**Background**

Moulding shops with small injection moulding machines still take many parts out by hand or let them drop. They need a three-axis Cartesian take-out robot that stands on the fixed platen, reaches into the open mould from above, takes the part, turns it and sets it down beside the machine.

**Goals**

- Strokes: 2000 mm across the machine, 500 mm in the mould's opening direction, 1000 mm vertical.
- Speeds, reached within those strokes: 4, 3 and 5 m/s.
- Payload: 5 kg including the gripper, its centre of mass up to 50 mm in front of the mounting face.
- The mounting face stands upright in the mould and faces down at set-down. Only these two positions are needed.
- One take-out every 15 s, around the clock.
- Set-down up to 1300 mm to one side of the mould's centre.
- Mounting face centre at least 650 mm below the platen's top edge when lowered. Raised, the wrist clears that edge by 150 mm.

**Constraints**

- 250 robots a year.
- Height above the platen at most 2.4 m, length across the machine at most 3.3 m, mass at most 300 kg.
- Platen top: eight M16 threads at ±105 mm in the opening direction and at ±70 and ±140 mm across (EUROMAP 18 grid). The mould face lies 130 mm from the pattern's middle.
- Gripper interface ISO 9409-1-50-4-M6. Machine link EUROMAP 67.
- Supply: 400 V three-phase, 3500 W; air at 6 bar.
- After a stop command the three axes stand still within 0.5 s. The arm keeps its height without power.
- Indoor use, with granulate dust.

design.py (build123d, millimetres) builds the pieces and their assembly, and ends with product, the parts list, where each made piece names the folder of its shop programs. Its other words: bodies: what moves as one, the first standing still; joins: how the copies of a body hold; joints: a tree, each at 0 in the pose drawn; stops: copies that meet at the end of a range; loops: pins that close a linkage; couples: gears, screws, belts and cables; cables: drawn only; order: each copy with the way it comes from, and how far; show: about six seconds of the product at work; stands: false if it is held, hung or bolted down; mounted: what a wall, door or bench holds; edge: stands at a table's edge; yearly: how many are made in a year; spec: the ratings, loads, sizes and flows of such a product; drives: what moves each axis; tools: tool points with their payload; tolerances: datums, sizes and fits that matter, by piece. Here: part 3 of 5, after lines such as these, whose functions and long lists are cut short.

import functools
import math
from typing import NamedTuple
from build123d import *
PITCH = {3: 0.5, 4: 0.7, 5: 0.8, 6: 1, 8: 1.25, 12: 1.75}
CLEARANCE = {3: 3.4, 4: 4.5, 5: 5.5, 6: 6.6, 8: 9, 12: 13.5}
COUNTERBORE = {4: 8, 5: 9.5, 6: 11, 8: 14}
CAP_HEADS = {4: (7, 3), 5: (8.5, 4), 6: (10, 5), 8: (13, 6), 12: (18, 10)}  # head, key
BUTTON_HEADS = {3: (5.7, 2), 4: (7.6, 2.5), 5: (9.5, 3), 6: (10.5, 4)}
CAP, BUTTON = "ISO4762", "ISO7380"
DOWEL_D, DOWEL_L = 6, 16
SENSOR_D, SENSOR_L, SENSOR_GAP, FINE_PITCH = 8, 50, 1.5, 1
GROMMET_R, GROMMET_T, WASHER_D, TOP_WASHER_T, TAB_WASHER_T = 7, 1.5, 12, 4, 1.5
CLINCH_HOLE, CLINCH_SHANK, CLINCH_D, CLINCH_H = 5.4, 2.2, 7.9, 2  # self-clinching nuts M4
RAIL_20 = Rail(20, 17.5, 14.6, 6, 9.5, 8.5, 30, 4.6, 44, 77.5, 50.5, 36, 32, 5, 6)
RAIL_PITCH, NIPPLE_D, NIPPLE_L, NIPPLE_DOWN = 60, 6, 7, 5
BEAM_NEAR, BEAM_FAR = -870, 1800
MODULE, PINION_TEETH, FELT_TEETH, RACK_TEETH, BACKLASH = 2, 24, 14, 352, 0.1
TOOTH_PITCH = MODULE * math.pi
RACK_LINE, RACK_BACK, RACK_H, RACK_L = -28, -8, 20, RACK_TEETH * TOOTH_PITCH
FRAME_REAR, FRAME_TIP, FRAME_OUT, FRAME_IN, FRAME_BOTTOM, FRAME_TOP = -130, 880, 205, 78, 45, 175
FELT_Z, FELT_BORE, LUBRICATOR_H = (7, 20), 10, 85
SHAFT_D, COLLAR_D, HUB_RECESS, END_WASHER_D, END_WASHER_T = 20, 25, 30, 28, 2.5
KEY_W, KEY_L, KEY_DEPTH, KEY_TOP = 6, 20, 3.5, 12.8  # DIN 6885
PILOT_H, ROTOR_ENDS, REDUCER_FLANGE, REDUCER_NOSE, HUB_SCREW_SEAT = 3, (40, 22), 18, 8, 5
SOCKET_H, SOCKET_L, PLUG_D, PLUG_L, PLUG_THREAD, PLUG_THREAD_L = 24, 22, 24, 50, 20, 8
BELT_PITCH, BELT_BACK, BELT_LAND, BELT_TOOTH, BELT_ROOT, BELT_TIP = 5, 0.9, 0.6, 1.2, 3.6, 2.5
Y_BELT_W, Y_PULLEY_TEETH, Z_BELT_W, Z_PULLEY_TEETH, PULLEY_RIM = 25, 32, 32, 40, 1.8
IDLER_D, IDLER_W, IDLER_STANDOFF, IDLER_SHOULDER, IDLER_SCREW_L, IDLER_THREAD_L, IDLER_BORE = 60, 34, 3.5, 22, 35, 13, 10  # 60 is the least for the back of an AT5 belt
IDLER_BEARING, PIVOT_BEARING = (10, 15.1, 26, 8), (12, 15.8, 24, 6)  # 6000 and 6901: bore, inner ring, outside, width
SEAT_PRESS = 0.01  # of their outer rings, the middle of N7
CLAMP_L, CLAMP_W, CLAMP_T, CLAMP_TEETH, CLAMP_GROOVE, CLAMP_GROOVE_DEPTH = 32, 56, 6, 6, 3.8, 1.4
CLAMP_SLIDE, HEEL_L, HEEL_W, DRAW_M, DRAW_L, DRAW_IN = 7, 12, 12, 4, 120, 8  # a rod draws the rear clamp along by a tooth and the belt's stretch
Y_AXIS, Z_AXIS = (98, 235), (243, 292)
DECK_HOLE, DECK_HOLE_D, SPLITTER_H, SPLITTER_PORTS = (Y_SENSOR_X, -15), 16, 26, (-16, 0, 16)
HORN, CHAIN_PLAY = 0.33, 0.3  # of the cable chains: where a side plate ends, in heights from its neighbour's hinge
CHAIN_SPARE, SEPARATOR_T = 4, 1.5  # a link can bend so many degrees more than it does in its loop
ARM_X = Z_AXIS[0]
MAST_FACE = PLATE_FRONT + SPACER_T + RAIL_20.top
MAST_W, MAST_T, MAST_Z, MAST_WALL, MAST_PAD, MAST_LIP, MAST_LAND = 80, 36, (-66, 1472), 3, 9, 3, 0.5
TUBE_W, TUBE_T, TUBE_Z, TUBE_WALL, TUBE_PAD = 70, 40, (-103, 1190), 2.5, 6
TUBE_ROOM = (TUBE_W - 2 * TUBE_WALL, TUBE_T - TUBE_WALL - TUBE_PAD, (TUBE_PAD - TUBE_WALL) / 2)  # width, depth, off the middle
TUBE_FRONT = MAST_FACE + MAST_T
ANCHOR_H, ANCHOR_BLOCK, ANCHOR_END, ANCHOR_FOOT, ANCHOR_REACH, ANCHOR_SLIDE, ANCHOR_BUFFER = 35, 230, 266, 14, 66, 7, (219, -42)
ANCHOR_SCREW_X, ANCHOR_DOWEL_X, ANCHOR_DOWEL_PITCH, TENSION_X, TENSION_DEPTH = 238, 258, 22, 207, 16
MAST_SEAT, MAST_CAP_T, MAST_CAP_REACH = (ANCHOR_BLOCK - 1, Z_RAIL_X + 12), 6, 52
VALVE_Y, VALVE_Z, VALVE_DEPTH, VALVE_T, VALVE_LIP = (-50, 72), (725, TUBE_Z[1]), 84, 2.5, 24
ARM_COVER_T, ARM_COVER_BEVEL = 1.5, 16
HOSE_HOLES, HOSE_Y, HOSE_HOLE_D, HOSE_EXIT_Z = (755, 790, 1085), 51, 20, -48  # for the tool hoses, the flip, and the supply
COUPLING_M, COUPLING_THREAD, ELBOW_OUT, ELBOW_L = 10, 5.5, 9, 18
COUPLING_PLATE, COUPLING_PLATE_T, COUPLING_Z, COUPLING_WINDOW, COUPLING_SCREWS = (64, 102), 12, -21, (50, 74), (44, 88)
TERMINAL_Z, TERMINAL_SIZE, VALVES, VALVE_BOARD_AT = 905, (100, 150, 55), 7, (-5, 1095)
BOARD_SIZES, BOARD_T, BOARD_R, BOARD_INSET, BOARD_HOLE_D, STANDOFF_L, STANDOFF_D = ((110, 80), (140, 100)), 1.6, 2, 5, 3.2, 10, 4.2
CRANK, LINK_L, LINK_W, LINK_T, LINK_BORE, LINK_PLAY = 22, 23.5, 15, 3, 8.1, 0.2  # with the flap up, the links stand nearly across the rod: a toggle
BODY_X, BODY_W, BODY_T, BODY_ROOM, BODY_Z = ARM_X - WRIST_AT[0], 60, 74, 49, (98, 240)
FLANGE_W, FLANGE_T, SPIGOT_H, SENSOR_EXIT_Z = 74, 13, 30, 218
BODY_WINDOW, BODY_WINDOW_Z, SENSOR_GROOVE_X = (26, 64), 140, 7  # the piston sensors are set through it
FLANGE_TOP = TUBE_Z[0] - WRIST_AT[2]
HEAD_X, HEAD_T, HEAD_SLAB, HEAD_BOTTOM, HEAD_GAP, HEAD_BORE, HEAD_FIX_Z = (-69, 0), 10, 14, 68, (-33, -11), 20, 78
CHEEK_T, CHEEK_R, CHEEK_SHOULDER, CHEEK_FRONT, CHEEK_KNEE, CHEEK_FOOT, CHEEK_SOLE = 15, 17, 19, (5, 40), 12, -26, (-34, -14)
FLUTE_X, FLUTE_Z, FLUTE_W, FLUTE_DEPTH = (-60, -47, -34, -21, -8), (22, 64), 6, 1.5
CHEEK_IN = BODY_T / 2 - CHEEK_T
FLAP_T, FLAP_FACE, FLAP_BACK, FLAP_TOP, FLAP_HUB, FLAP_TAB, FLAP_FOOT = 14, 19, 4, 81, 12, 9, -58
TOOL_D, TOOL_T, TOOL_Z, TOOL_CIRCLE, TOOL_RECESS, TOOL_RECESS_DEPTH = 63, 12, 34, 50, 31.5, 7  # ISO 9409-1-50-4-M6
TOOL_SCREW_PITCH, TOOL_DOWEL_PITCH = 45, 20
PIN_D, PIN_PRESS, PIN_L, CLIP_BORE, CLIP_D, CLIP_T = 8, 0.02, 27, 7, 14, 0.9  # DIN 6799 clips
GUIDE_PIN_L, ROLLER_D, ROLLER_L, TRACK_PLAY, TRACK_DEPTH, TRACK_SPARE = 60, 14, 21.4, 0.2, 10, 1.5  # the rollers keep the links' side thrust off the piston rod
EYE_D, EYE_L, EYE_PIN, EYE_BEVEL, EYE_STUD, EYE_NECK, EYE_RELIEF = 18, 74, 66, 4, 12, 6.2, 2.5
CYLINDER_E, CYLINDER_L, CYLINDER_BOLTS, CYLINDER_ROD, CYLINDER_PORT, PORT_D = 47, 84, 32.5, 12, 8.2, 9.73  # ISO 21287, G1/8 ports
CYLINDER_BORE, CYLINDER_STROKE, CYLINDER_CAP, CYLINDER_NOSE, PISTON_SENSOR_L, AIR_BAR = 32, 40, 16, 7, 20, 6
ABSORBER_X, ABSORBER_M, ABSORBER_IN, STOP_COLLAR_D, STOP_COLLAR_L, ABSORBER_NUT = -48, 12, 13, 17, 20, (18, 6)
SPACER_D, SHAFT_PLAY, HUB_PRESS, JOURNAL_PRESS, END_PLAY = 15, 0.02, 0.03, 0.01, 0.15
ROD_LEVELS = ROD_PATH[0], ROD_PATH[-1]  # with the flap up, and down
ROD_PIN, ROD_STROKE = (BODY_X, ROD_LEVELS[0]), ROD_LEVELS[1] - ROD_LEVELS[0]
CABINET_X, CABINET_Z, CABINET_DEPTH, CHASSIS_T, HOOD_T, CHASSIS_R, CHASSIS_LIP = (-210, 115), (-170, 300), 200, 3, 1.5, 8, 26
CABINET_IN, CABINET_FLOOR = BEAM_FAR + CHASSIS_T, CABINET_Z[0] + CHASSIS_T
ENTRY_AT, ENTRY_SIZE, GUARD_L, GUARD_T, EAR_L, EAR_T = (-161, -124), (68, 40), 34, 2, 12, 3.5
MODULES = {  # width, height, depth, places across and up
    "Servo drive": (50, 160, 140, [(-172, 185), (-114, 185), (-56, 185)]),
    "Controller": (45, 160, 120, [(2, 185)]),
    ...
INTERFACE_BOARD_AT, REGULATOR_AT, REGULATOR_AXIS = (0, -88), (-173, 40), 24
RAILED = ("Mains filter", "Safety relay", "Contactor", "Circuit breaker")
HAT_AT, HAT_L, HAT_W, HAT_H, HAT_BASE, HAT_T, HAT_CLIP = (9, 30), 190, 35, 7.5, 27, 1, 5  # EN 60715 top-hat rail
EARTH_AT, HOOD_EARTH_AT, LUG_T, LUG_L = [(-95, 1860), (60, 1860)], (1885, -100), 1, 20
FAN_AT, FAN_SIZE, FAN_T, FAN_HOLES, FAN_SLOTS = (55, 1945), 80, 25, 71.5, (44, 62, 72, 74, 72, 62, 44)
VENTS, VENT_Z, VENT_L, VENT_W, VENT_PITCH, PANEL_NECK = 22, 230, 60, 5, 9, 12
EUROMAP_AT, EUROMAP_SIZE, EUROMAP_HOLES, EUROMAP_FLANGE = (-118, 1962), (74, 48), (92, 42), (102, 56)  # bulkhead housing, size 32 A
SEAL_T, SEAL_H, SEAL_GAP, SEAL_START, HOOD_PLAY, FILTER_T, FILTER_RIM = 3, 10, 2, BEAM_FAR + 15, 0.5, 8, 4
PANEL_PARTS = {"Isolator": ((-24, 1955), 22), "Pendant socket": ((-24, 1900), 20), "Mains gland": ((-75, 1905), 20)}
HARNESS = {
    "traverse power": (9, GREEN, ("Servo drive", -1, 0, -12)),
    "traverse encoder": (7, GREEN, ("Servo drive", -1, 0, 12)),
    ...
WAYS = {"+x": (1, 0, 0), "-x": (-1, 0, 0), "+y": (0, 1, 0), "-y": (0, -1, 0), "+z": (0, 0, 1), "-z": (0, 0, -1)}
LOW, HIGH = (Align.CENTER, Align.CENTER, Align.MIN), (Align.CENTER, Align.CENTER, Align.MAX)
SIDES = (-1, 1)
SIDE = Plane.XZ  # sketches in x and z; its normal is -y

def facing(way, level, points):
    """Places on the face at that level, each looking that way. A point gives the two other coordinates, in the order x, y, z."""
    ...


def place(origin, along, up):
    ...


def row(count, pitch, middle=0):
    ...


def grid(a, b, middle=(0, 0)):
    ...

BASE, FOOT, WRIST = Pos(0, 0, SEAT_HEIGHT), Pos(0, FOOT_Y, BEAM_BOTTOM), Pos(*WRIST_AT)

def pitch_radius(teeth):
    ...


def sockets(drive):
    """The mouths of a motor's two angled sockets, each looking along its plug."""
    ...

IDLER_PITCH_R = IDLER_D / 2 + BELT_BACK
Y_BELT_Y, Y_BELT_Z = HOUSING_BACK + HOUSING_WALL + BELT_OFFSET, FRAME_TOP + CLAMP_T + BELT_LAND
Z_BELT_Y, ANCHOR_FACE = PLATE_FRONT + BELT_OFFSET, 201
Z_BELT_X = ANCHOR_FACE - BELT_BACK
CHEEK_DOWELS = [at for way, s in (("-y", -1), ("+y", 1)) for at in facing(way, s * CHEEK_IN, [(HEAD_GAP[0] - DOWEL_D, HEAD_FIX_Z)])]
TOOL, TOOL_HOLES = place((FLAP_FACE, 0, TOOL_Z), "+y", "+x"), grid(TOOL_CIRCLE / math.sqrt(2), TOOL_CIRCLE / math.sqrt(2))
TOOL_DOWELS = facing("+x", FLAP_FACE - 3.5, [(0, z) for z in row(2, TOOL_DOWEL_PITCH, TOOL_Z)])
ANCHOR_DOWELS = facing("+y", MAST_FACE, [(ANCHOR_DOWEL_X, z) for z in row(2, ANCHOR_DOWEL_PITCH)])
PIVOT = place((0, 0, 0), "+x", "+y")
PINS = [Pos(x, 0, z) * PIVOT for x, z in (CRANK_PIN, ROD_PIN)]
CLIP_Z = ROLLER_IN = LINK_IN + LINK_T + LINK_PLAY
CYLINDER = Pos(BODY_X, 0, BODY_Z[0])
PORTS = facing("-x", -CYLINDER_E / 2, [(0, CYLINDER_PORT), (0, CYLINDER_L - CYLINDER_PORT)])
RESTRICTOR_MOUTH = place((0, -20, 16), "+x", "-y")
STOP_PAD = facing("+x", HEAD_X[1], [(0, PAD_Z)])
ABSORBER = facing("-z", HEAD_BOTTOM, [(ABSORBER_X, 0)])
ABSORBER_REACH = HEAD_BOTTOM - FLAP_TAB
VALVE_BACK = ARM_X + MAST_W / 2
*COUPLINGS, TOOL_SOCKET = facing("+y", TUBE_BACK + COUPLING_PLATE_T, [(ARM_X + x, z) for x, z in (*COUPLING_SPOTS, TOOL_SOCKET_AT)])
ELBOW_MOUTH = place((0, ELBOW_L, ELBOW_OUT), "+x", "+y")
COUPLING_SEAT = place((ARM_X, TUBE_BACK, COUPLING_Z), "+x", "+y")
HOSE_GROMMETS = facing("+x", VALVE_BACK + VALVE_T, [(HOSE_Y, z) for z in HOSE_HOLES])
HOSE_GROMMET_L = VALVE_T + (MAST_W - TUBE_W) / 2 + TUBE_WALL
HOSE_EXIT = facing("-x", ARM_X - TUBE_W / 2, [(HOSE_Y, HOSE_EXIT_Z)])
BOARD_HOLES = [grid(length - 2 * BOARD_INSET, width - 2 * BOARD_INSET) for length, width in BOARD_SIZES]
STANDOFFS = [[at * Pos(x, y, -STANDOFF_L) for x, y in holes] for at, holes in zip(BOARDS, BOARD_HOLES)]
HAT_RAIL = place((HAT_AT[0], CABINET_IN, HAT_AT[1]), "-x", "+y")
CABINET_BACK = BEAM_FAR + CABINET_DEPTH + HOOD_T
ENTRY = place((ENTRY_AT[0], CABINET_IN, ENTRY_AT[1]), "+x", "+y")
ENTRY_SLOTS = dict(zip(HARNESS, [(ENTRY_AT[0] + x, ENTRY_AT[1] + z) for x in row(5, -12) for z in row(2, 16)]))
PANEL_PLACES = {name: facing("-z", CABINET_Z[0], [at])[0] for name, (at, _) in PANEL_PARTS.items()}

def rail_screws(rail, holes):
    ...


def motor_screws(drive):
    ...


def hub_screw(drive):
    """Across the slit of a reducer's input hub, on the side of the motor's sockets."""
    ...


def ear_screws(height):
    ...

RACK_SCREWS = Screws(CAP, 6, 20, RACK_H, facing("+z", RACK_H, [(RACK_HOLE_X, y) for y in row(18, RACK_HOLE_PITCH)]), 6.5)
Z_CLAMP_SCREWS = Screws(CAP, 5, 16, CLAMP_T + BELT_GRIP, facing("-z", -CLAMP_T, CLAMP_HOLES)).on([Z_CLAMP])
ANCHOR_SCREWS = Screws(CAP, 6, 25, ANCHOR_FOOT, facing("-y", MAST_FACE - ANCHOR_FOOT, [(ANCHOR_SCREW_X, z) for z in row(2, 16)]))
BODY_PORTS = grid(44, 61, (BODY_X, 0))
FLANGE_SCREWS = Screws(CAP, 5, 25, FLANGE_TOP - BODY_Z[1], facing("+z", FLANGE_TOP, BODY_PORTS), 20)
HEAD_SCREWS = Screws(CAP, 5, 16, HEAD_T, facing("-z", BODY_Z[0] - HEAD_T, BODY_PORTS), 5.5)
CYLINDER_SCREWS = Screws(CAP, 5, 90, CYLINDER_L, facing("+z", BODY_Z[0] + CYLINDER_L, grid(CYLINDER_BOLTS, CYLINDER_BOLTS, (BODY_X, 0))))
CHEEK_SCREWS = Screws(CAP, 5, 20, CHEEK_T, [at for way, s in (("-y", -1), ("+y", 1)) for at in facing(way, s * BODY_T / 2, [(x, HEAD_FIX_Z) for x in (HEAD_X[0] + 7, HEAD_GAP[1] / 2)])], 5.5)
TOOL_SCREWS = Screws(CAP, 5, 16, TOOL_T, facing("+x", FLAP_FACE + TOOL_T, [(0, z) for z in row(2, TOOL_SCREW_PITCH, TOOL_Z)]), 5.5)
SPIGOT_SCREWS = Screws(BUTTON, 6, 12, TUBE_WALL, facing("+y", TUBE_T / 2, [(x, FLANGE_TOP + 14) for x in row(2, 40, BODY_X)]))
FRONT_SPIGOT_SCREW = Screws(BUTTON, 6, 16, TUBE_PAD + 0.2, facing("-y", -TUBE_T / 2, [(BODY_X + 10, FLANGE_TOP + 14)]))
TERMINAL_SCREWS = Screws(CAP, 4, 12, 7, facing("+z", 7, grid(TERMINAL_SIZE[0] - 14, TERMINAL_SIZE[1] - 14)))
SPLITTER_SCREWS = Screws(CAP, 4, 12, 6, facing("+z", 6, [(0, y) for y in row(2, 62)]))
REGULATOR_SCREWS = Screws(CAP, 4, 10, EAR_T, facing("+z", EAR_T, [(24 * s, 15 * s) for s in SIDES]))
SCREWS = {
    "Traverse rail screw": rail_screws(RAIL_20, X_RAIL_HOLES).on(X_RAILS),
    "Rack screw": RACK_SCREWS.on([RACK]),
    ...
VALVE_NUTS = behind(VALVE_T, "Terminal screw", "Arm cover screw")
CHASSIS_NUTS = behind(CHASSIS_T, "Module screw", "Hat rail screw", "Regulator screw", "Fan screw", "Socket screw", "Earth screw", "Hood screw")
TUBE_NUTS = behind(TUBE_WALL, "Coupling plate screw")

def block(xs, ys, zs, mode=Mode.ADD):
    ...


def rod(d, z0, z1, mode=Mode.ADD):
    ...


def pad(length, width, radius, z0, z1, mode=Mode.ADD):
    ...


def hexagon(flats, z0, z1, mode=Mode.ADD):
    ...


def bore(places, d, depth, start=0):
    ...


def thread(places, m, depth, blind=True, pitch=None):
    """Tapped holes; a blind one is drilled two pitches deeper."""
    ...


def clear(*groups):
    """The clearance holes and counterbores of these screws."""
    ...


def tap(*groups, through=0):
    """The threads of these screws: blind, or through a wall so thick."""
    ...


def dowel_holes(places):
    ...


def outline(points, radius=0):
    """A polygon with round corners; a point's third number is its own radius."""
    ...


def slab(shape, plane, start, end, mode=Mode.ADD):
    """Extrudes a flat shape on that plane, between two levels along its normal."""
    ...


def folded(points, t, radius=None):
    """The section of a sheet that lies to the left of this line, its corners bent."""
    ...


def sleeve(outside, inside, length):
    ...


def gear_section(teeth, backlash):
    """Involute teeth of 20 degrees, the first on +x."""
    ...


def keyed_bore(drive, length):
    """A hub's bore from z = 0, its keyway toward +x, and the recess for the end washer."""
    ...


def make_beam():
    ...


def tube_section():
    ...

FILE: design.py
def make_arm_tube():
    with BuildPart() as tube:
        slab(tube_section(), Plane.XY, *TUBE_Z)
        tap("Tube screw", through=TUBE_PAD)
        clear("Tube chain screw", "Spigot screw", "Front spigot screw")
        bore(HOSE_GROMMETS + HOSE_EXIT, HOSE_HOLE_D, HOSE_GROMMET_L + 1)
        with BuildSketch(Plane(COUPLING_SEAT)):
            RectangleRounded(*COUPLING_WINDOW, 6)
        extrude(amount=-TUBE_WALL, mode=Mode.SUBTRACT)
        bore(TUBE_NUTS, CLINCH_HOLE, TUBE_WALL)
    return tube.part


def make_coupling_plate():
    """It covers the tube's window, and comes out with the hoses plugged into its back."""
    with BuildPart() as plate:
        with BuildSketch(Plane(COUPLING_SEAT)):
            RectangleRounded(*COUPLING_PLATE, 6)
        extrude(amount=COUPLING_PLATE_T)
        thread([*COUPLINGS, TOOL_SOCKET], COUPLING_M, COUPLING_PLATE_T, blind=False)
        clear("Coupling plate screw")
    return plate.part


def make_belt_anchor():
    low, foot = MAST_FACE - ANCHOR_REACH, MAST_FACE - ANCHOR_FOOT
    with BuildPart() as anchor:
        with BuildSketch(Plane.XY.offset(-ANCHOR_H / 2)) as profile:
            Polygon((ANCHOR_FACE, low), (ANCHOR_BLOCK, low), (ANCHOR_BLOCK, foot), (ANCHOR_END, foot), (ANCHOR_END, MAST_FACE), (ANCHOR_FACE, MAST_FACE), align=None)
        extrude(amount=ANCHOR_H)
        with BuildSketch(SIDE.offset(-MAST_FACE)):  # the slots let the tension screw draw the belt tight
            with Locations(*[(at.position.X, at.position.Z) for at in ANCHOR_SCREWS.faces]):
                SlotCenterToCenter(ANCHOR_SLIDE, CLEARANCE[6], rotation=90)
        extrude(amount=ANCHOR_FOOT, mode=Mode.SUBTRACT)
        tap(Z_CLAMP_SCREWS)
        thread(facing("+z", ANCHOR_H / 2, [ANCHOR_BUFFER]), 6, ANCHOR_H, blind=False)
        thread(facing("+z", ANCHOR_H / 2, [(TENSION_X, Z_BELT_Y)]), 6, TENSION_DEPTH)
        bore(ANCHOR_DOWELS, DOWEL_D, ANCHOR_FOOT)
    return anchor.part


def make_mast_cap():
    left, right, reach = ARM_X - MAST_W / 2, ARM_X + MAST_W / 2, MAST_FACE - MAST_CAP_REACH
    with BuildPart() as cap:
        slab(outline([(left, MAST_FACE), (TENSION_X - 9, reach), (ANCHOR_BLOCK + 4, reach), (right, MAST_FACE), (right, TUBE_FRONT + MAST_LIP), (left, TUBE_FRONT + MAST_LIP)], 3), Plane.XY, MAST_Z[1], MAST_Z[1] + MAST_CAP_T)
        clear("Mast cap screw", "Tension screw")
    return cap.part


def cover_line(gap):
    """The inside of the arm cover, or a line so far within it."""
    (a, b), front, c = (VALVE_Y[0] + gap, VALVE_Y[1] - gap), VALVE_BACK + VALVE_DEPTH - gap, ARM_COVER_BEVEL
    return [(VALVE_BACK + 1, b), (front - c, b), (front, b - c), (front, a + c), (front - c, a), (VALVE_BACK + 1, a)]


def make_valve_plate():
    (a, b), (low, high), bend, reach = VALVE_Y, VALVE_Z, 2 * VALVE_T, VALVE_BACK + VALVE_DEPTH
    with BuildPart() as plate:
        slab(folded([(reach, high), (VALVE_BACK, high), (VALVE_BACK, low), (reach, low)], VALVE_T), SIDE, -b, -a)
        slab(outline([(VALVE_BACK, b - 1), *cover_line(1)[1:-1], (VALVE_BACK, a + 1)]), Plane.XY, low, high, Mode.INTERSECT)
        for ys in ((a, a + bend + 1), (b - bend - 1, b)):  # bend reliefs
            block((VALVE_BACK, reach), ys, (low + 17, high - 17), Mode.SUBTRACT)
        slab(folded([(VALVE_BACK + VALVE_LIP, b), (VALVE_BACK, b), (VALVE_BACK, a), (VALVE_BACK + VALVE_LIP, a)], VALVE_T), Plane.XY, low + 20, high - 20)
        clear("Valve plate screw")
        bore(VALVE_NUTS, CLINCH_HOLE, VALVE_T)
        bore(HOSE_GROMMETS, HOSE_HOLE_D, VALVE_T)
        bore(STANDOFFS[0], STANDOFF_D, VALVE_T, -VALVE_T)
        bore(SCREWS["Tube chain screw"].faces, 9, MAST_W, -MAST_W / 4)  # for the driver
    return plate.part


def make_arm_cover():
    with BuildPart() as cover:
        slab(folded(cover_line(0), ARM_COVER_T), Plane.XY, *VALVE_Z)
        clear("Arm cover screw")
    return cover.part


def make_board(k):
    with BuildPart() as board:
        with BuildSketch():
            RectangleRounded(*BOARD_SIZES[k], BOARD_R)
            with Locations(*BOARD_HOLES[k]):
                Circle(BOARD_HOLE_D / 2, mode=Mode.SUBTRACT)
        extrude(amount=BOARD_T)
    return board.part


def make_valve_board():
    return make_board(0)


def make_interface_board():
    return make_board(1)


# ---------------------------------------------------------------- wrist
def make_wrist_flange():
    with BuildPart() as flange:
        for w, t, y, z0, z1 in (
            (BODY_W, BODY_T, 0, BODY_Z[1], FLANGE_TOP - FLANGE_T),
            (FLANGE_W, BODY_T, 0, FLANGE_TOP - FLANGE_T, FLANGE_TOP),
            (TUBE_ROOM[0] - 0.6, TUBE_ROOM[1] - 0.2, TUBE_ROOM[2] + 0.1, FLANGE_TOP, FLANGE_TOP + SPIGOT_H),
        ):
            with BuildSketch(Plane.XY.offset(z0)):
                with Locations((BODY_X, y)):
                    RectangleRounded(w, t, 3)
            extrude(amount=z1 - z0)
        with BuildSketch(Plane.XY.offset(BODY_Z[1])):
            with Locations((BODY_X, 0)):
                RectangleRounded(44, 44, 10)
        extrude(amount=26, mode=Mode.SUBTRACT)
        clear(FLANGE_SCREWS)
        tap(SPIGOT_SCREWS, FRONT_SPIGOT_SCREW)
    return flange.part


def body_section():
    with BuildSketch() as section:
        with Locations((BODY_X, 0)):
            RectangleRounded(BODY_W, BODY_T, 3)
            RectangleRounded(BODY_ROOM, BODY_ROOM, 4, mode=Mode.SUBTRACT)
        with Locations(*BODY_PORTS):
            Circle((5 - PITCH[5]) / 2, mode=Mode.SUBTRACT)
    return section.sketch


def body_window():
    with BuildSketch(Plane(place((BODY_X, BODY_T / 2, BODY_WINDOW_Z), "+x", "+y"))) as window:
        RectangleRounded(*BODY_WINDOW, 6)
    return window.sketch


def make_wrist_body():
    wall = (BODY_W - BODY_ROOM) / 2
    with BuildPart() as body:
        slab(body_section(), Plane.XY, *BODY_Z)
        tap(FLANGE_SCREWS, HEAD_SCREWS)
        bore([CYLINDER * at for at in PORTS], 13, wall + 2, -wall - 2)
        bore(facing("-x", BODY_X - BODY_W / 2, [(0, SENSOR_EXIT_Z)]), 10, wall + 1)
        extrude(body_window(), amount=(BODY_ROOM - BODY_T) / 2, mode=Mode.SUBTRACT)
    return body.part


def make_wrist_head():
    top = BODY_Z[0]
    with BuildPart() as head:
        block((HEAD_X[0], BODY_X + BODY_W / 2), (-BODY_T / 2, BODY_T / 2), (top - HEAD_T, top))
        block(HEAD_X, (-CHEEK_IN, CHEEK_IN), (HEAD_BOTTOM, top - HEAD_T))
        block(HEAD_GAP, (-CHEEK_IN, CHEEK_IN), (HEAD_BOTTOM, top - HEAD_SLAB), Mode.SUBTRACT)
        bore([CYLINDER], HEAD_BORE, HEAD_SLAB)
        clear(HEAD_SCREWS)
        tap(CYLINDER_SCREWS, CHEEK_SCREWS)
        thread(ABSORBER, ABSORBER_M, ABSORBER_IN + 3, pitch=FINE_PITCH)
        thread(STOP_PAD, 5, HEAD_X[1] - HEAD_GAP[1], blind=False)
        bore(CHEEK_DOWELS, DOWEL_D, DOWEL_L / 2 + 2)
    return head.part


def make_cheek(side):
    left, top, front, sole = HEAD_X[0], BODY_Z[0] - HEAD_T, CHEEK_FRONT, (CHEEK_SOLE[1], CHEEK_FOOT)
    angles = [math.atan2(z, x) + s * math.acos(CHEEK_R / math.hypot(x, z)) for (x, z), s in ((front, -1), (sole, 1))]
    upper, lower = ((CHEEK_R * math.cos(a), CHEEK_R * math.sin(a)) for a in angles)  # where the edges run into the boss
    with BuildPart() as cheek:
        with BuildSketch(SIDE.offset(-side * CHEEK_IN)) as profile:
            with BuildLine():
                Polyline(upper, front, (front[0], top), (left, top), (left, CHEEK_KNEE), (CHEEK_SOLE[0], CHEEK_FOOT), sole, lower)
                ThreePointArc(lower, (CHEEK_R, 0), upper)
            make_face()
            fillet(profile.vertices().sort_by_distance((*front, 0))[0], 10)
            Circle(CHEEK_SHOULDER / 2, mode=Mode.SUBTRACT)
        extrude(amount=CHEEK_T, dir=(0, side, 0))
        with BuildSketch(SIDE.offset(-side * CHEEK_IN)):  # the guide roller's track
            with Locations((BODY_X, sum(ROD_LEVELS) / 2)):
                SlotCenterToCenter(ROD_STROKE + 2 * TRACK_SPARE, ROLLER_D + TRACK_PLAY, rotation=90)
        extrude(amount=TRACK_DEPTH, dir=(0, side, 0), mode=Mode.SUBTRACT)
        with BuildSketch(SIDE.offset(-side * BODY_T / 2)):  # flutes, with ribs between them
            with Locations(*[(x, sum(FLUTE_Z) / 2) for x in FLUTE_X]):
                SlotCenterToCenter(FLUTE_Z[1] - FLUTE_Z[0], FLUTE_W, rotation=90)
        extrude(amount=FLUTE_DEPTH, dir=(0, -side, 0), mode=Mode.SUBTRACT)
        bore(facing("-y" if side > 0 else "+y", side * CHEEK_IN, [(0, 0)]), PIVOT_BEARING[2] - SEAT_PRESS, PIVOT_BEARING[3])
        clear(CHEEK_SCREWS)
        dowel_holes(CHEEK_DOWELS)
    return cheek.part


def make_near_cheek():
    return make_cheek(-1)


def make_far_cheek():
    return make_cheek(1)


def make_flap():
    corners = [(FLAP_BACK, FLAP_TOP, 2), (FLAP_FACE, FLAP_TOP, 2), (FLAP_FACE, 0, 4), (FLAP_TAB, -CRANK, 6), (FLAP_TAB, FLAP_FOOT, 2), (-FLAP_TAB, FLAP_FOOT, 2), (-FLAP_TAB, 0), (FLAP_BACK, 0)]
    with BuildPart() as flap:
        with BuildSketch(SIDE) as profile:
            add(outline(corners))
            Circle(FLAP_HUB)
            for x, s in ((FLAP_BACK, 1), (-FLAP_TAB, -1)):
                fillet(profile.vertices().sort_by_distance((x, s * math.sqrt(FLAP_HUB**2 - x**2), 0))[0], 4)
        extrude(amount=FLAP_T / 2, both=True)
        bore([PIVOT], SPACER_D, FLAP_T, -FLAP_T / 2)
        bore(PINS[:1], PIN_D, FLAP_T, -FLAP_T / 2)
        tap(TOOL_SCREWS)
        bore(TOOL_DOWELS, DOWEL_D, 2 * DOWEL_L, -DOWEL_L)
    return flap.part


def make_tool_plate():
    """Its face is ISO 9409-1-50-4-M6; z points to the tool."""
    with BuildPart() as plate:
        rod(TOOL_D, 0, TOOL_T)
        bore(facing("+z", TOOL_T, [(0, 0)]), TOOL_RECESS, TOOL_RECESS_DEPTH)
        thread(facing("+z", TOOL_T, TOOL_HOLES), 6, TOOL_T, blind=False)
        bore(facing("+z", TOOL_T, [(TOOL_CIRCLE / 2, 0), *((0, y) for y in row(2, TOOL_DOWEL_PITCH))]), DOWEL_D, TOOL_T)
        clear(TOOL_SCREWS.on([TOOL.inverse()]))
    return plate.part


def make_pivot_shaft():
    end, shoulder = CHEEK_IN + PIVOT_BEARING[3], CHEEK_IN - END_PLAY
    with BuildPart() as shaft:
        rod(PIVOT_BEARING[0] + JOURNAL_PRESS, -end, end)
        chamfer(shaft.edges().filter_by(GeomType.CIRCLE), 0.5)
        rod(SPACER_D - 0.2, -shoulder, shoulder)
        rod(SPACER_D + HUB_PRESS, -FLAP_T / 2, FLAP_T / 2)
    return shaft.part


def make_link():
    with BuildPart() as link:
        with BuildSketch():
            SlotCenterPoint((LINK_L / 2, 0), (LINK_L, 0), LINK_W)
            with Locations((0, 0), (LINK_L, 0)):
                Circle(LINK_BORE / 2, mode=Mode.SUBTRACT)
        extrude(amount=LINK_T)
    return link.part


def make_link_pin():
    with BuildPart() as pin:
        Cylinder((PIN_D + PIN_PRESS) / 2, PIN_L)
        chamfer(pin.edges().filter_by(GeomType.CIRCLE), 0.4)
        for groove in (sorted((s * CLIP_Z, s * (CLIP_Z + CLIP_T + 0.05))) for s in SIDES):
            rod(CLIP_D, *groove, Mode.SUBTRACT)
            rod(CLIP_BORE, *groove)
    return pin.part


def make_guide_roller():
    return sleeve(ROLLER_D, LINK_BORE, ROLLER_L)


def make_rod_eye():
    """z = 0 is the shoulder that seats on the piston rod; the stud goes in with thread lock."""
    with BuildPart() as eye:
        rod(EYE_D, -EYE_L, 0)
        chamfer(eye.edges().group_by(Axis.Z)[0], EYE_BEVEL)
        block((-EYE_D, EYE_D), (-FLAP_T / 2, FLAP_T / 2), (-EYE_L, 0), Mode.INTERSECT)
        rod(EYE_NECK, 0, EYE_RELIEF)
        rod(8, EYE_RELIEF, EYE_STUD)
        chamfer(eye.edges().group_by(Axis.Z)[-1], 0.8)
        bore(facing("+y", FLAP_T / 2, [(0, -EYE_PIN)]), PIN_D - PIN_PRESS, FLAP_T)
    return eye.part


# ---------------------------------------------------------------- cabinet
def seal_plan(t, start, radius=0):
    """A strip so thick along the inside of the hood."""
    left, right, back = CABINET_X[0] + HOOD_T, CABINET_X[1] - HOOD_T, CABINET_BACK - HOOD_T
    corner = (radius,) if radius else ()
    return outline([(left, start), (left + t, start), (left + t, back - t), (right - t, back - t), (right - t, start), (right, start), (right, back, *corner), (left, back, *corner)])

def make_cabinet_chassis():
    (left, right), (low, high) = (x + s * HOOD_T for x, s in zip(CABINET_X, (1, -1))), CABINET_Z
    back, lip, relief, margin = BEAM_FAR + CABINET_DEPTH - HOOD_PLAY, BEAM_FAR + CHASSIS_LIP, 2 * CHASSIS_T + 1, CHASSIS_LIP + 18
    with BuildPart() as chassis:
        slab(folded([(back, high), (BEAM_FAR, high), (BEAM_FAR, low), (back, low)], CHASSIS_T, CHASSIS_R), Plane.YZ, left + HOOD_PLAY, right - HOOD_PLAY)
        slab(seal_plan(SEAL_GAP, SEAL_START), Plane.XY, high - CHASSIS_T, high, Mode.SUBTRACT)  # the roof's edge presses into the seal
        for xs in ((left, left + relief), (right - relief, right)):  # bend reliefs
            block(xs, (BEAM_FAR, lip), (low + margin, high - margin), Mode.SUBTRACT)
        slab(folded([(left, lip), (left, BEAM_FAR), (right, BEAM_FAR), (right, lip)], CHASSIS_T), Plane.XY, low + margin + 3, high - margin - 3)
        with BuildSketch(SIDE.offset(-CABINET_IN)):
            with Locations(ENTRY_AT):
                RectangleRounded(*ENTRY_SIZE, GROMMET_R)
        extrude(amount=CHASSIS_T, mode=Mode.SUBTRACT)
        with BuildSketch(Plane.XY.offset(low)):
            with Locations(EUROMAP_AT):
                RectangleRounded(*EUROMAP_SIZE, 2)
            for k, length in enumerate(FAN_SLOTS):  # the fan's inlet is its finger guard
                with Locations((FAN_AT[0] + row(len(FAN_SLOTS), VENT_PITCH)[k], FAN_AT[1])):
                    SlotOverall(length, VENT_W, rotation=90)
            for at, d in PANEL_PARTS.values():
                with Locations(at):
                    Circle(d / 2 + 0.25)
        extrude(amount=CHASSIS_T, mode=Mode.SUBTRACT)
        clear("Cabinet screw")
        bore(CHASSIS_NUTS, CLINCH_HOLE, CHASSIS_T)
        bore(STANDOFFS[1], STANDOFF_D, CHASSIS_T, -CHASSIS_T)
    return chassis.part


def make_cabinet_hood():
    left, right = CABINET_X
    with BuildPart() as hood:
        slab(folded([(right, BEAM_FAR + 1), (right, CABINET_BACK), (left, CABINET_BACK), (left, BEAM_FAR + 1)], HOOD_T), Plane.XY, *CABINET_Z)
        with BuildSketch(SIDE.offset(-CABINET_BACK)):
            with Locations((sum(CABINET_X) / 2, VENT_Z)):
                with GridLocations(VENT_PITCH, 0, VENTS, 1):
                    SlotOverall(VENT_L, VENT_W, rotation=90)
        extrude(amount=HOOD_T, mode=Mode.SUBTRACT)
        clear("Hood screw", "Hood earth screw")
    return hood.part


# ---------------------------------------------------------------- bought: fasteners and bearings
@functools.cache
def make_screw(kind, m, length):
    head, key = (CAP_HEADS if kind == CAP else BUTTON_HEADS)[m]
    r, high, tip = head / 2, m if kind == CAP else 0.55 * m, min(0.6, 0.12 * m)
    with BuildPart() as screw:
        with BuildSketch(SIDE):
            with BuildLine():
                Polyline((0, high), (0, -length), (m / 2 - tip, -length), (m / 2, tip - length), (m / 2, 0), (r, 0))
                if kind == CAP:
                    Polyline((r, 0), (r, 0.9 * high), (r - 0.08 * m, high), (0, high))
                else:
                    Polyline((r, 0), (r, 0.15 * high), (0.9 * r, 0.4 * high), (0.65 * r, 0.78 * high), (0.42 * r, high), (0, high))
            make_face()
        revolve(axis=Axis.Z)
        hexagon(key, 0.45 * high, high, Mode.SUBTRACT)
    return screw.part


def make_shoulder_screw():
    with BuildPart() as screw:
        rod(8, -IDLER_THREAD_L, 0)
        rod(IDLER_BORE - 0.02, 0, IDLER_SCREW_L)
        rod(16, IDLER_SCREW_L, IDLER_SCREW_L + 7)
        chamfer([e for e in screw.edges().filter_by(GeomType.CIRCLE) if e.radius == 8], 0.6)
        hexagon(5, IDLER_SCREW_L + 3, IDLER_SCREW_L + 7, Mode.SUBTRACT)
    return screw.part


def make_nut(m, flats, high):
    with BuildPart() as nut:
        hexagon(flats, 0, high)
        rod(m, 0, high, Mode.SUBTRACT)
    return nut.part


def make_draw_rod():
    with BuildPart() as stud:
        rod(DRAW_M, -DRAW_IN, DRAW_L - DRAW_IN)
    return stud.part


def make_clinch_nut():
    with BuildPart() as nut:
        rod(CLINCH_HOLE, -CLINCH_SHANK, 0)
        rod(CLINCH_D, 0, CLINCH_H)
        rod(4, -CLINCH_SHANK, CLINCH_H, Mode.SUBTRACT)
    return nut.part


def make_dowel(d, length):
    with BuildPart() as dowel:
        rod(d, 0, length)
        chamfer(dowel.edges().filter_by(GeomType.CIRCLE), 0.6)
    return dowel.part


def make_clip():
    with BuildPart() as clip:
        add(sleeve(CLIP_D, CLIP_BORE, CLIP_T))
        slab(outline([(0, -2.9), (CLIP_D / 2, -3.6), (CLIP_D / 2, 3.6), (0, 2.9)]), Plane.XY, 0, CLIP_T, Mode.SUBTRACT)
    return clip.part


def key_outline():
    with BuildSketch() as shape:
        SlotOverall(KEY_L, KEY_W)
    return shape.sketch


def key_seat(drive):
    """The key's place on the floor of its way, from the reducer's output face."""
    return place((SHAFT_D / 2 - KEY_DEPTH, 0, (drive.collar + drive.end) / 2), "+z", "+x")


def make_key():
    with BuildPart() as key:
        slab(key_outline(), Plane.XY, 0, KEY_W)
    return key.part


def make_rings(bearing):
    inside, ring, outside, width = bearing
    return sleeve(ring, inside, width), sleeve(outside, ring + 0.6, width)


def make_buffer(d, length, m, stud, hollow=None):
    with BuildPart() as buffer:
        rod(d, 0, length)
        fillet(buffer.edges().group_by(Axis.Z)[-1], d / 10)
        rod(m, -stud, 0)
        if hollow:
            bore([Pos(0, 0, length)], *hollow)
    return buffer.part


def make_grommet(length, width, wall):
    with BuildPart() as grommet:
        for grow, z0, z1, mode in ((0, -wall, 0, Mode.ADD), (3, 0, GROMMET_T, Mode.ADD), (-GROMMET_T, -wall, GROMMET_T, Mode.SUBTRACT)):
            pad(length + 2 * grow, width + 2 * grow, GROMMET_R + grow, z0, z1, mode)
    return grommet.part


def make_entry_grommet():
    """It closes the opening, and grips each cable in a hole of its own."""
    with BuildPart() as grommet:
        pad(*ENTRY_SIZE, GROMMET_R, -CHASSIS_T - 3, 0)
        pad(*(size + 8 for size in ENTRY_SIZE), GROMMET_R + 4, 0, 6)
        for name, (d, _, source) in HARNESS.items():
            if source:
                bore([ENTRY.inverse() * at for at in facing("+y", CABINET_IN + 6, [ENTRY_SLOTS[name]])], d, CHASSIS_T + 9)
    return grommet.part


def make_roof_seal():
    with BuildPart() as seal:
        slab(seal_plan(SEAL_T, SEAL_START, HOOD_T), Plane.XY, CABINET_Z[1] - SEAL_H, CABINET_Z[1])
    return seal.part


def make_filter(length, width, pockets=()):
    with BuildPart() as frame:
        pad(length + 2 * FILTER_RIM, width + 2 * FILTER_RIM, 2 * FILTER_RIM, 0, FILTER_T)
        pad(length, width, 3 * FILTER_RIM, 0, FILTER_T, Mode.SUBTRACT)
        with Locations(*[(0, y, FILTER_T) for y in row(5, width / 6)]):
            Box(length, 2, 2, align=HIGH)
        if pockets:  # over the fan's nuts
            bore(facing("-z", 0, pockets), CLINCH_D + 0.6, FILTER_T - 2)
    return frame.part


def make_round_grommet(wall):
    with BuildPart() as grommet:
        rod(HOSE_HOLE_D, -wall, 0)
        rod(HOSE_HOLE_D + 6, 0, GROMMET_T)
        rod(HOSE_HOLE_D - 2 * GROMMET_T, -wall, GROMMET_T, Mode.SUBTRACT)
    return grommet.part


# ---------------------------------------------------------------- bought: guides and drives
def rail_section(rail, play=0):
    w, n, h = rail.size / 2 + play, rail.waist / 2 + play, rail.height
    half = [(w, -play), (w, 0.45 * h), (n, 0.58 * h), (n, 0.68 * h), (w, 0.8 * h), (w, 0.95 * h + play), (w - 0.05 * h, h + play)]
    return outline(half + [(-y, z) for y, z in half[::-1]])


def make_rail(rail, length, holes):
    faces = rail_screws(rail, holes).faces
    with BuildPart() as bar:
        slab(rail_section(rail), Plane.YZ, -length / 2, length / 2)
        bore(faces, rail.hole, rail.height)
        bore(faces, rail.head, rail.sink)
    return bar.part


def make_block(rail):
    high = rail.top - rail.gap
    with BuildPart() as carriage:
        with Locations((0, 0, rail.gap)):
            Box(rail.steel_l, rail.block_w, high, align=LOW)
        chamfer(carriage.edges().filter_by(Axis.X).group_by(Axis.Z)[-1], 0.6)
        with Locations((0, 0, rail.gap)):  # end caps with their wipers
            Box(rail.block_l, rail.block_w - 1.4, high - 1.2, align=LOW)
        with Locations(place((rail.block_l / 2, 0, rail.top - NIPPLE_DOWN), "+y", "+x")):  # grease nipple
            Cylinder(NIPPLE_D / 2, NIPPLE_L / 2, align=LOW)
            Cylinder(NIPPLE_D / 3, NIPPLE_L, align=LOW)
        slab(rail_section(rail, 0.15), Plane.YZ, -rail.block_l, rail.block_l, Mode.SUBTRACT)
        bore(block_holes(rail), rail.thread, rail.deep)
    return carriage.part


def block_holes(rail):
    return facing("+z", rail.top, grid(rail.along, rail.across))


def make_rack():
    flank = lambda y, s, depth: (RACK_LINE + depth, y + s * (TOOTH_PITCH / 4 + depth * math.tan(math.radians(20))))
    teeth = [flank(y, s, depth * MODULE) for y in row(RACK_TEETH, TOOTH_PITCH) for s, depth in ((-1, 1.25), (-1, -1), (1, -1), (1, 1.25))]
    root, end = RACK_LINE + 1.25 * MODULE, RACK_L / 2
    with BuildPart() as rack:
        slab(outline([(RACK_BACK, -end), (root, -end), *teeth, (root, end), (RACK_BACK, end)]), Plane.XY, 0, RACK_H)
        clear(RACK_SCREWS)
    return rack.part


def make_felt_pinion():
    with BuildPart() as pinion:
        slab(gear_section(FELT_TEETH, 3 * BACKLASH), Plane.XY, *FELT_Z)
        rod(FELT_BORE + 0.1, *FELT_Z, Mode.SUBTRACT)
    return pinion.part


def make_felt_axle():
    with BuildPart() as axle:
        hexagon(14, FELT_Z[0] - 2.2, FELT_Z[0] - 0.2)
        rod(FELT_BORE, FELT_Z[0] - 0.2, FELT_Z[1] + 0.2)
        rod(16, FELT_Z[1] + 0.2, RAIL_20.top)
        rod(8, RAIL_20.top, FRAME_BOTTOM)
    return axle.part


def make_lubricator():
    with BuildPart() as pot:
        rod(8, -10, 0)
        hexagon(19, 0, 18)
        rod(40, 18, LUBRICATOR_H)
        fillet(pot.edges().group_by(Axis.Z)[-1], 6)
    return pot.part


def make_motor_case(drive):
    """z = 0 is the flange's face; the body lies behind it, its sockets on +y."""
    s, inner, back = drive.square / 2, drive.square / 2 - drive.notch, -drive.motor_l
    cross = [(i * a, i * b) for i in (1, -1) for a, b in ((s, -inner), (s, inner), (inner, inner), (inner, s), (-inner, s), (-inner, inner))]
    with BuildPart() as case:
        slab(outline(cross, 3), Plane.XY, back, -drive.flange)
        chamfer(case.edges().group_by(Axis.Z)[0], 1.5)
        for z in (back + 34, -drive.flange - 16):  # seams of the encoder cover and the front shield
            block((-s, s), (-s, s), (z, z + 1), Mode.SUBTRACT)
            slab(outline([(x - math.copysign(0.8, x), y - math.copysign(0.8, y)) for x, y in cross], 3), Plane.XY, z, z + 1)
        pad(drive.square, drive.square, 6, -drive.flange, 0)
        rod(drive.pilot, 0, PILOT_H)
        for mouth in sockets(drive):
            elbow = mouth * Pos(0, 0, -SOCKET_L)
            with Locations(elbow * Rot(90, 0, 0)):
                Cylinder(PLUG_D / 2 - 1, SOCKET_H + 1, align=LOW)
            with Locations(elbow * Pos(0, 0, -PLUG_D / 2)):
                Cylinder(PLUG_D / 2, SOCKET_L + PLUG_D / 2, align=LOW)
            with Locations(mouth):
                Cylinder(PLUG_THREAD / 2, PLUG_THREAD_L, align=LOW)
        rod(drive.rotor + 1, back + ROTOR_ENDS[0] - 0.2, 0.2 - ROTOR_ENDS[1], Mode.SUBTRACT)
        rod(drive.shaft + 0.1, back + 12, PILOT_H, Mode.SUBTRACT)
        clear(motor_screws(drive))
    return case.part


def make_motor_rotor(drive):
    with BuildPart() as rotor:
        rod(drive.shaft, 14 - drive.motor_l, drive.shaft_l)
        rod(drive.rotor, ROTOR_ENDS[0] - drive.motor_l, -ROTOR_ENDS[1])
    return rotor.part


def make_plug():
    with BuildPart() as plug:
        rod(PLUG_D, 0, 18)
        rod(PLUG_D - 3, 18, PLUG_L - 12)
        hexagon(PLUG_D - 5, PLUG_L - 12, PLUG_L)
        rod(PLUG_THREAD, 0, PLUG_THREAD_L + 1, Mode.SUBTRACT)
    return plug.part


def reducer_holes(drive):
    """The tapped holes of a reducer's output face, and of its motor flange."""
    return facing("+z", 0, grid(drive.out_bolts, drive.out_bolts)), facing("-z", -drive.reducer_l, grid(drive.bolts, drive.bolts))


def make_reducer_housing(drive):
    """z = 0 is the output face."""
    back, side, (front_holes, back_holes) = -drive.reducer_l, drive.out_bolts + 16, reducer_holes(drive)
    with BuildPart() as housing:
        pad(side, side, 8, back, 0)
        pad(drive.square, drive.square, 6, back, back + REDUCER_FLANGE)
        rod(drive.out_pilot - 0.04, 0, PILOT_H + 2)
        rod(drive.pilot + 0.04, back, back + PILOT_H + 1, Mode.SUBTRACT)
        rod(drive.out_bolts - 4, back, -REDUCER_NOSE, Mode.SUBTRACT)
        rod(COLLAR_D + 0.1, back, PILOT_H + 2, Mode.SUBTRACT)
        bore(hub_screw(drive).faces, COUNTERBORE[5], drive.square, -drive.square)
        bore(front_holes, 6, 14)
        bore(back_holes, drive.bolt, 16)
    return housing.part


def make_reducer_input(drive):
    back = -drive.reducer_l
    with BuildPart() as hub:
        rod(drive.shaft + 18, back + PILOT_H + 2, back + drive.shaft_l + 4)
        rod(drive.shaft, back, back + drive.shaft_l + 1, Mode.SUBTRACT)
        block((0, drive.square), (-0.75, 0.75), (back, back + drive.shaft_l), Mode.SUBTRACT)
        bore(hub_screw(drive).faces, COUNTERBORE[5], drive.square, -drive.square)
        bore(hub_screw(drive).faces, CLEARANCE[5], HUB_SCREW_SEAT)
        bore(hub_screw(drive).faces, 5, drive.square)
    return hub.part


def make_reducer_output(drive):
    with BuildPart() as shaft:
        rod(drive.out_bolts - 4.2, drive.shaft_l + 4.3 - drive.reducer_l, -REDUCER_NOSE - 0.2)
        rod(COLLAR_D, -REDUCER_NOSE - 0.2, drive.collar)
        rod(SHAFT_D - SHAFT_PLAY, drive.collar, drive.end)
        slab(key_outline(), Plane(key_seat(drive)), 0, KEY_W, Mode.SUBTRACT)
        bore(facing("+z", drive.end, [(0, 0)]), 6, 16)
    return shaft.part


def make_pulley(drive, teeth, width):
    tip, length = pitch_radius(teeth) - BELT_LAND, width + 4
    with BuildPart() as pulley:
        with BuildSketch():
            Circle(tip)
            with PolarLocations(tip, teeth):
                Trapezoid(BELT_ROOT + 0.9, 2 * BELT_TOOTH, 65, rotation=90, mode=Mode.SUBTRACT)
        extrude(amount=length)
        for z in (0, length - 1.2):  # flanges
            rod(2 * (tip + PULLEY_RIM), z, z + 1.2)
        keyed_bore(drive, length)
    return pulley.part


def make_belt(start, end, width):
    """The open belt between its clamps, along x, its teeth toward -y."""
    count, land = round((end - start) / BELT_PITCH) + CLAMP_TEETH, -BELT_LAND
    shape = ((-BELT_ROOT, 0), (-BELT_TIP, BELT_TOOTH), (BELT_TIP, BELT_TOOTH), (BELT_ROOT, 0))
    teeth = [(x + dx / 2, land - dy) for x in row(count, BELT_PITCH, (start + end) / 2) for dx, dy in shape]
    a, b = start - CLAMP_TEETH * BELT_PITCH / 2, end + CLAMP_TEETH * BELT_PITCH / 2
    with BuildPart() as belt:
        slab(outline([(a, BELT_BACK), (a, land), *teeth, (b, land), (b, BELT_BACK)]), Plane.XY, -width / 2, width / 2)
    return belt.part


def make_belt_loop(teeth, rise, width):
    r, floor = pitch_radius(teeth), BELT_BACK + 0.05
    with BuildPart() as loop:
        for side, base, mode in ((BELT_BACK, floor, Mode.ADD), (-BELT_LAND, floor + BELT_LAND, Mode.SUBTRACT)):
            with BuildSketch():
                with Locations((0, base)):
                    Rectangle(2 * (r + IDLER_PITCH_R), IDLER_PITCH_R - base, align=(Align.CENTER, Align.MIN))
                with Locations(*[(s * (r + IDLER_PITCH_R), IDLER_PITCH_R) for s in SIDES]):
                    Circle(IDLER_PITCH_R - side, mode=Mode.SUBTRACT)
                with Locations((0, IDLER_PITCH_R)):
                    Rectangle(2 * (r + side), rise - IDLER_PITCH_R, align=(Align.CENTER, Align.MIN))
                with Locations((0, rise)):
                    Circle(r + side)
            extrude(amount=width / 2, both=True, mode=mode)
    return loop.part


# ---------------------------------------------------------------- bought: cable chains
def chain_ear(chain, x, way, length, pinned):
    """A pair of side plates from the hinge at x, that way along the chain: the inner pair has pins, the outer their bores."""
    r, out, pin = chain.height / 2, chain.width / 2, 0.3 * chain.height
    y0, y1 = (out - chain.side, out - chain.side / 2 - 0.1) if pinned else (out - chain.side / 2 + 0.1, out)
    with BuildPart() as ears:
        with BuildSketch(SIDE.offset(y0)):
            with Locations((x, 0)):
                Circle(r)
            with Locations((x + way * length / 2, 0)):
                Rectangle(length, chain.height)
        extrude(amount=y1 - y0)
        with BuildSketch(SIDE.offset(out - chain.side)):  # the web, where both pairs are one
            with Locations((x + way * (HORN * chain.height + length) / 2, 0)):
                Rectangle(length - HORN * chain.height, chain.height)
            with Locations((x, 0)):
                Circle(r + CHAIN_PLAY, mode=Mode.SUBTRACT)
        extrude(amount=chain.side)
        with BuildSketch(SIDE.offset(y0)):
            with Locations((x, 0)):
                Circle((pin + CHAIN_PLAY * (not pinned)) / 2)
        extrude(amount=out - y0, mode=Mode.ADD if pinned else Mode.SUBTRACT)
        mirror(about=SIDE)
    return ears.part


def make_chain_link(chain):
    reach, r, room = chain.pitch - HORN * chain.height, chain.height / 2, chain.width / 2 - chain.side
    with BuildPart() as link:
        for x, way in ((0, 1), (chain.pitch, -1)):
            with BuildPart() as half:
                add(chain_ear(chain, x, way, reach, way > 0))
                bore(facing("+y", chain.width, [(chain.pitch - x, 0)]), chain.height + 2 * CHAIN_PLAY, 2 * chain.width)
        for s in SIDES:  # crossbars
            block((0.36 * chain.pitch, 0.64 * chain.pitch), (-room, room), (s * r, s * (r - chain.side / 2)))
        for y in chain.separators:
            block((0.36 * chain.pitch, 0.64 * chain.pitch), row(2, SEPARATOR_T, y), (-r, r))
    return link.part


def make_chain_end(chain, moving, tapped=True):
    way, r, room = 1 if moving else -1, chain.height / 2, chain.width / 2 - chain.side
    with BuildPart() as end:
        add(chain_ear(chain, 0, way, chain.cheek, moving))
        if moving and chain.locked:  # square ears butt on the last link's horns
            for s in SIDES:
                block((0.1 - HORN * chain.height, 0), (s * room, s * (room + chain.side / 2 - 0.1)), (-r, r))
        block((way * (r + 1), way * (chain.holes[1] + 9)), (-room, room), (-r, chain.foot - r))
        bore(chain_holes(chain, moving), chain.m if tapped else CLEARANCE[chain.m], chain.foot)
    return end.part


def chain_holes(chain, moving):
    return facing("-z", -chain.height / 2, [(x if moving else -x, 0) for x in chain.holes])


# ---------------------------------------------------------------- bought: air and electrics
def make_cylinder_body():
    """z = 0 is the face that the rod leaves, downward."""
    low, high = CYLINDER_CAP, CYLINDER_L - CYLINDER_CAP
    with BuildPart() as body:
        pad(CYLINDER_E, CYLINDER_E, 5, 0, CYLINDER_L)
        rod(CYLINDER_BORE, low, high, Mode.SUBTRACT)
        rod(CYLINDER_ROD + 0.1, 0, low, Mode.SUBTRACT)
        bore(facing("+z", CYLINDER_L, grid(CYLINDER_BOLTS, CYLINDER_BOLTS)), 5.1, CYLINDER_L)
        bore(PORTS, PORT_D, 7)
        bore(PORTS, 3, 14)
        bore(facing("+z", CYLINDER_L - CYLINDER_PORT, [(12.5 - CYLINDER_E / 2, 0)]), 3, CYLINDER_L - 2 * CYLINDER_PORT)
        for s in SIDES:  # sensor grooves
            block(row(2, 5, s * SENSOR_GROOVE_X), (CYLINDER_E / 2 - 5, CYLINDER_E / 2), (0, CYLINDER_L), Mode.SUBTRACT)
    return body.part


def make_cylinder_rod():
    """z = 0 is the rod's end."""
    piston = CYLINDER_CAP + CYLINDER_NOSE + CYLINDER_STROKE
    with BuildPart() as piston_rod:
        rod(CYLINDER_ROD, 0, piston)
        rod(CYLINDER_BORE - 0.1, piston, piston + CYLINDER_L - 2 * CYLINDER_CAP - CYLINDER_STROKE)
        rod(8, 0, EYE_STUD + 2, Mode.SUBTRACT)
    return piston_rod.part


def make_restrictor():
    with BuildPart() as valve:
        rod(PORT_D, -6, 0)
        rod(12, 0, 24)
        hexagon(8, 24, 27)
        rod(7, 27, 33)
        with Locations(RESTRICTOR_MOUTH):
            Cylinder(5.5, -RESTRICTOR_MOUTH.position.Y, align=HIGH)
        bore([RESTRICTOR_MOUTH], 4, -RESTRICTOR_MOUTH.position.Y)
        rod(4, -6, RESTRICTOR_MOUTH.position.Z, Mode.SUBTRACT)
    return valve.part


def make_piston_sensor():
    with BuildPart() as sensor:
        Box(5, 5, PISTON_SENSOR_L, align=LOW)
    return sensor.part


def make_absorber():
    with BuildPart() as absorber:
        rod(ABSORBER_M, -ABSORBER_IN, ABSORBER_REACH - 6)
        rod(3.5, ABSORBER_REACH - 6, ABSORBER_REACH - 5)
        rod(8, ABSORBER_REACH - 5, ABSORBER_REACH)
    return absorber.part


def make_stop_collar():
    with BuildPart() as collar:
        hexagon(STOP_COLLAR_D - 2, 0, 8)
        rod(STOP_COLLAR_D, 8, STOP_COLLAR_L)
        rod(ABSORBER_M, 0, STOP_COLLAR_L, Mode.SUBTRACT)
    return collar.part


def make_coupling():
    with BuildPart() as coupling:
        rod(COUPLING_M, -COUPLING_THREAD, 0)
        hexagon(17, 0, 7)
        rod(16, 7, 24)
        chamfer(coupling.edges().group_by(Axis.Z)[-1], 1.5)
        rod(5, -COUPLING_THREAD, 24, Mode.SUBTRACT)
    return coupling.part


def make_elbow():
    with BuildPart() as elbow:
        rod(COUPLING_M, -COUPLING_THREAD, 0)
        hexagon(12, 0, 3)
        rod(11, 3, ELBOW_OUT + 5.5)
        with Locations(ELBOW_MOUTH):
            Cylinder(5.25, ELBOW_L, align=HIGH)
        bore([ELBOW_MOUTH], 6, ELBOW_L - 4)
        bore([ELBOW_MOUTH], 4, ELBOW_L)
        rod(5, -COUPLING_THREAD, ELBOW_OUT + 2, Mode.SUBTRACT)
    return elbow.part


def make_tool_socket():
    with BuildPart() as socket:
        rod(COUPLING_M, -2 * COUPLING_THREAD, 0)
        hexagon(13, 0, 3)
        rod(10, 3, 12)
        rod(7, 5, 12, Mode.SUBTRACT)
    return socket.part


def make_sensor():
    with BuildPart() as sensor:
        rod(SENSOR_D, 0, SENSOR_L)
    return sensor.part


def make_valve_terminal():
    w, length, high = TERMINAL_SIZE
    with BuildPart() as terminal:
        pad(w, length, 3, 0, TERMINAL_SCREWS.thick)
        pad(w - 4, length - 28, 2, 0, 26)
        with Locations(*[(0, y, 26) for y in row(VALVES, 17)]):
            Box(w - 14, 16, high - 26, align=LOW)
        clear(TERMINAL_SCREWS)
    return terminal.part


def make_splitter():
    with BuildPart() as box:
        pad(30, 74, 4, 0, SPLITTER_SCREWS.thick)
        pad(30, 50, 2, 0, SPLITTER_H - 7)
        with Locations(*[(0, y, 0) for y in SPLITTER_PORTS]):
            Cylinder(5, SPLITTER_H, align=LOW)
        clear(SPLITTER_SCREWS)
    return box.part


def make_hat_rail():
    base, rim, under = HAT_BASE / 2, HAT_W / 2, HAT_H - HAT_T
    half = [(base, 0), (base, under), (rim, under), (rim, HAT_H), (base - HAT_T, HAT_H), (base - HAT_T, HAT_T)]
    with BuildPart() as rail:
        slab(outline(half + [(-y, z) for y, z in half[::-1]]), Plane.YZ, -HAT_L / 2, HAT_L / 2)
        clear(SCREWS["Hat rail screw"].on([HAT_RAIL.inverse()]))
    return rail.part


def make_module(name):
    w, h, depth, _ = MODULES[name]
    with BuildPart() as module:
        if name in RAILED:
            pad(w, h, 2, HAT_H - HAT_CLIP, depth)
            block((-w, w), (-HAT_W / 2, HAT_W / 2), (0, HAT_H), Mode.SUBTRACT)
        else:
            pad(min(w, 24), h + 2 * EAR_L, 2, 0, EAR_T)
            pad(w, h, 2, 0, depth)
            clear(ear_screws(h))
        for s in SIDES:  # the steps that hold its terminals
            block((-w, w), (s * (h / 2 - 14), s * h), (depth - 10, depth), Mode.SUBTRACT)
    return module.part


def make_regulator():
    with BuildPart() as unit:
        pad(64, 42, 3, 0, EAR_T)
        pad(40, 40, 4, 0, 44)
        rod(30, 44, 54)  # gauge
        for way, d, length in (("-y", 34, 88), ("+y", 28, 55), ("-x", 14, 32), ("+x", 14, 66)):  # bowl, knob, outlet, G1/4 inlet
            with Locations(Location(Plane((0, 0, REGULATOR_AXIS), z_dir=WAYS[way]))):
                Cylinder(d / 2, length, align=LOW)
        with Locations((46, 0, REGULATOR_AXIS)):  # the shut-off valve and its knob
            Box(26, 26, 26)
            with Locations(Rot(-90, 0, 0)):
                Cylinder(11, 32, align=LOW)
        clear(REGULATOR_SCREWS)
    return unit.part


def make_fan():
    with BuildPart() as fan:
        pad(FAN_SIZE, FAN_SIZE, 4, 0, FAN_T)
        rod(FAN_SIZE - 3.6, 0, FAN_T, Mode.SUBTRACT)
        rod(35, 0, FAN_T - 2)
        with PolarLocations(0, 2, angular_range=180):
            Box(FAN_SIZE - 2, 4, 3, align=LOW)
        with PolarLocations(26, 7):
            with Locations(Pos(0, 0, 13) * Rot(40, 0, 0)):
                Box(20, 20, 1)
        bore(facing("+z", FAN_T, grid(FAN_HOLES, FAN_HOLES)), 4.3, FAN_T)
    return fan.part


def make_euromap_socket():
    (length, w), screws = EUROMAP_SIZE, SCREWS["Socket screw"]
    with BuildPart() as socket:
        pad(*EUROMAP_FLANGE, 4, 0, screws.thick)
        pad(length + 8, EUROMAP_FLANGE[1], 4, 0, 28)
        pad(length - 2, w - 2, 3, -22, 0)
        pad(length, w, 2, 12, 28, Mode.SUBTRACT)
        with Locations(*[(0, y, 12) for y in row(2, w / 2)]):  # two inserts of 25 contacts
            Box(length - 18, w / 2 - 6, 14, align=LOW)
        bore(facing("+z", screws.thick, grid(*EUROMAP_HOLES)), CLEARANCE[4], screws.thick)
    return socket.part


def make_isolator():
    with BuildPart() as handle:
        pad(48, 48, 3, 0, 6)
        rod(36, 6, 12)
        pad(44, 10, 4, 12, 28)
        rod(PANEL_PARTS["Isolator"][1], -PANEL_NECK, 0)
    return handle.part


def make_isolator_block():
    with BuildPart() as contacts:
        pad(44, 44, 3, 0, 52)
        rod(PANEL_PARTS["Isolator"][1], 0, PANEL_NECK, Mode.SUBTRACT)
    return contacts.part


def make_panel_fitting(name, length, hole):
    m = PANEL_PARTS[name][1]
    with BuildPart() as fitting:
        rod(m, -PANEL_NECK, 0)
        hexagon(m + 4, 0, 5)
        rod(m + 3, 5, length)
        chamfer(fitting.edges().group_by(Axis.Z)[-1], 2)
        rod(hole, -PANEL_NECK, length, Mode.SUBTRACT)
    return fitting.part


def make_earth_lug():
    with BuildPart() as lug:
        add(sleeve(9, 4.3, LUG_T))
        block((-3, 3), (3, 12), (0, LUG_T))
        block((-3, 3), (9, LUG_L), (0, 6))
    return lug.part


def make_corner_guard():
    with BuildPart() as guard:
        block(*[(-GUARD_L, GUARD_T)] * 3)
        fillet([e for e in guard.edges() if sum(c > 0 for c in e.center()) == 2], GUARD_T)
        block(*[(-GUARD_L, 0)] * 3, Mode.SUBTRACT)
        split(bisect_by=Plane((4 - GUARD_L, 0, 0), z_dir=(1, 1, 1)))
    return guard.part


# ---------------------------------------------------------------- assembly
def at(places, piece):
    return [BASE * p * piece for p in places]


def fitted(name):
    s = SCREWS[name]
    return at(s.seats, make_screw(s.kind, s.m, s.length))


def under(screws):
    return [f * Pos(0, 0, -screws.thick) for f in screws.faces]


Y_RISE, Z_RISE = Y_AXIS[1] - Y_BELT_Z, Z_AXIS[0] - Z_BELT_X
PIVOT_BEARINGS = [WRIST * PIVOT * Pos(0, 0, z) for z in (-CHEEK_IN - PIVOT_BEARING[3], CHEEK_IN)]
CLIPS = [WRIST * PINS[0] * Rot(turn, 0, 0) * Pos(0, 0, CLIP_Z) for turn in (180, 0)]
PANEL_NUTS = {name: p * Rot(180, 0, 0) * Pos(0, 0, CHASSIS_T) for name, p in PANEL_PLACES.items()}

if __name__ == "__main__":
    idler_inner, idler_outer = make_rings(IDLER_BEARING)
    pivot_inner, pivot_outer = make_rings(PIVOT_BEARING)
    assembly = Compound(
        children=[
            BASE * make_beam(),  # Beam-1
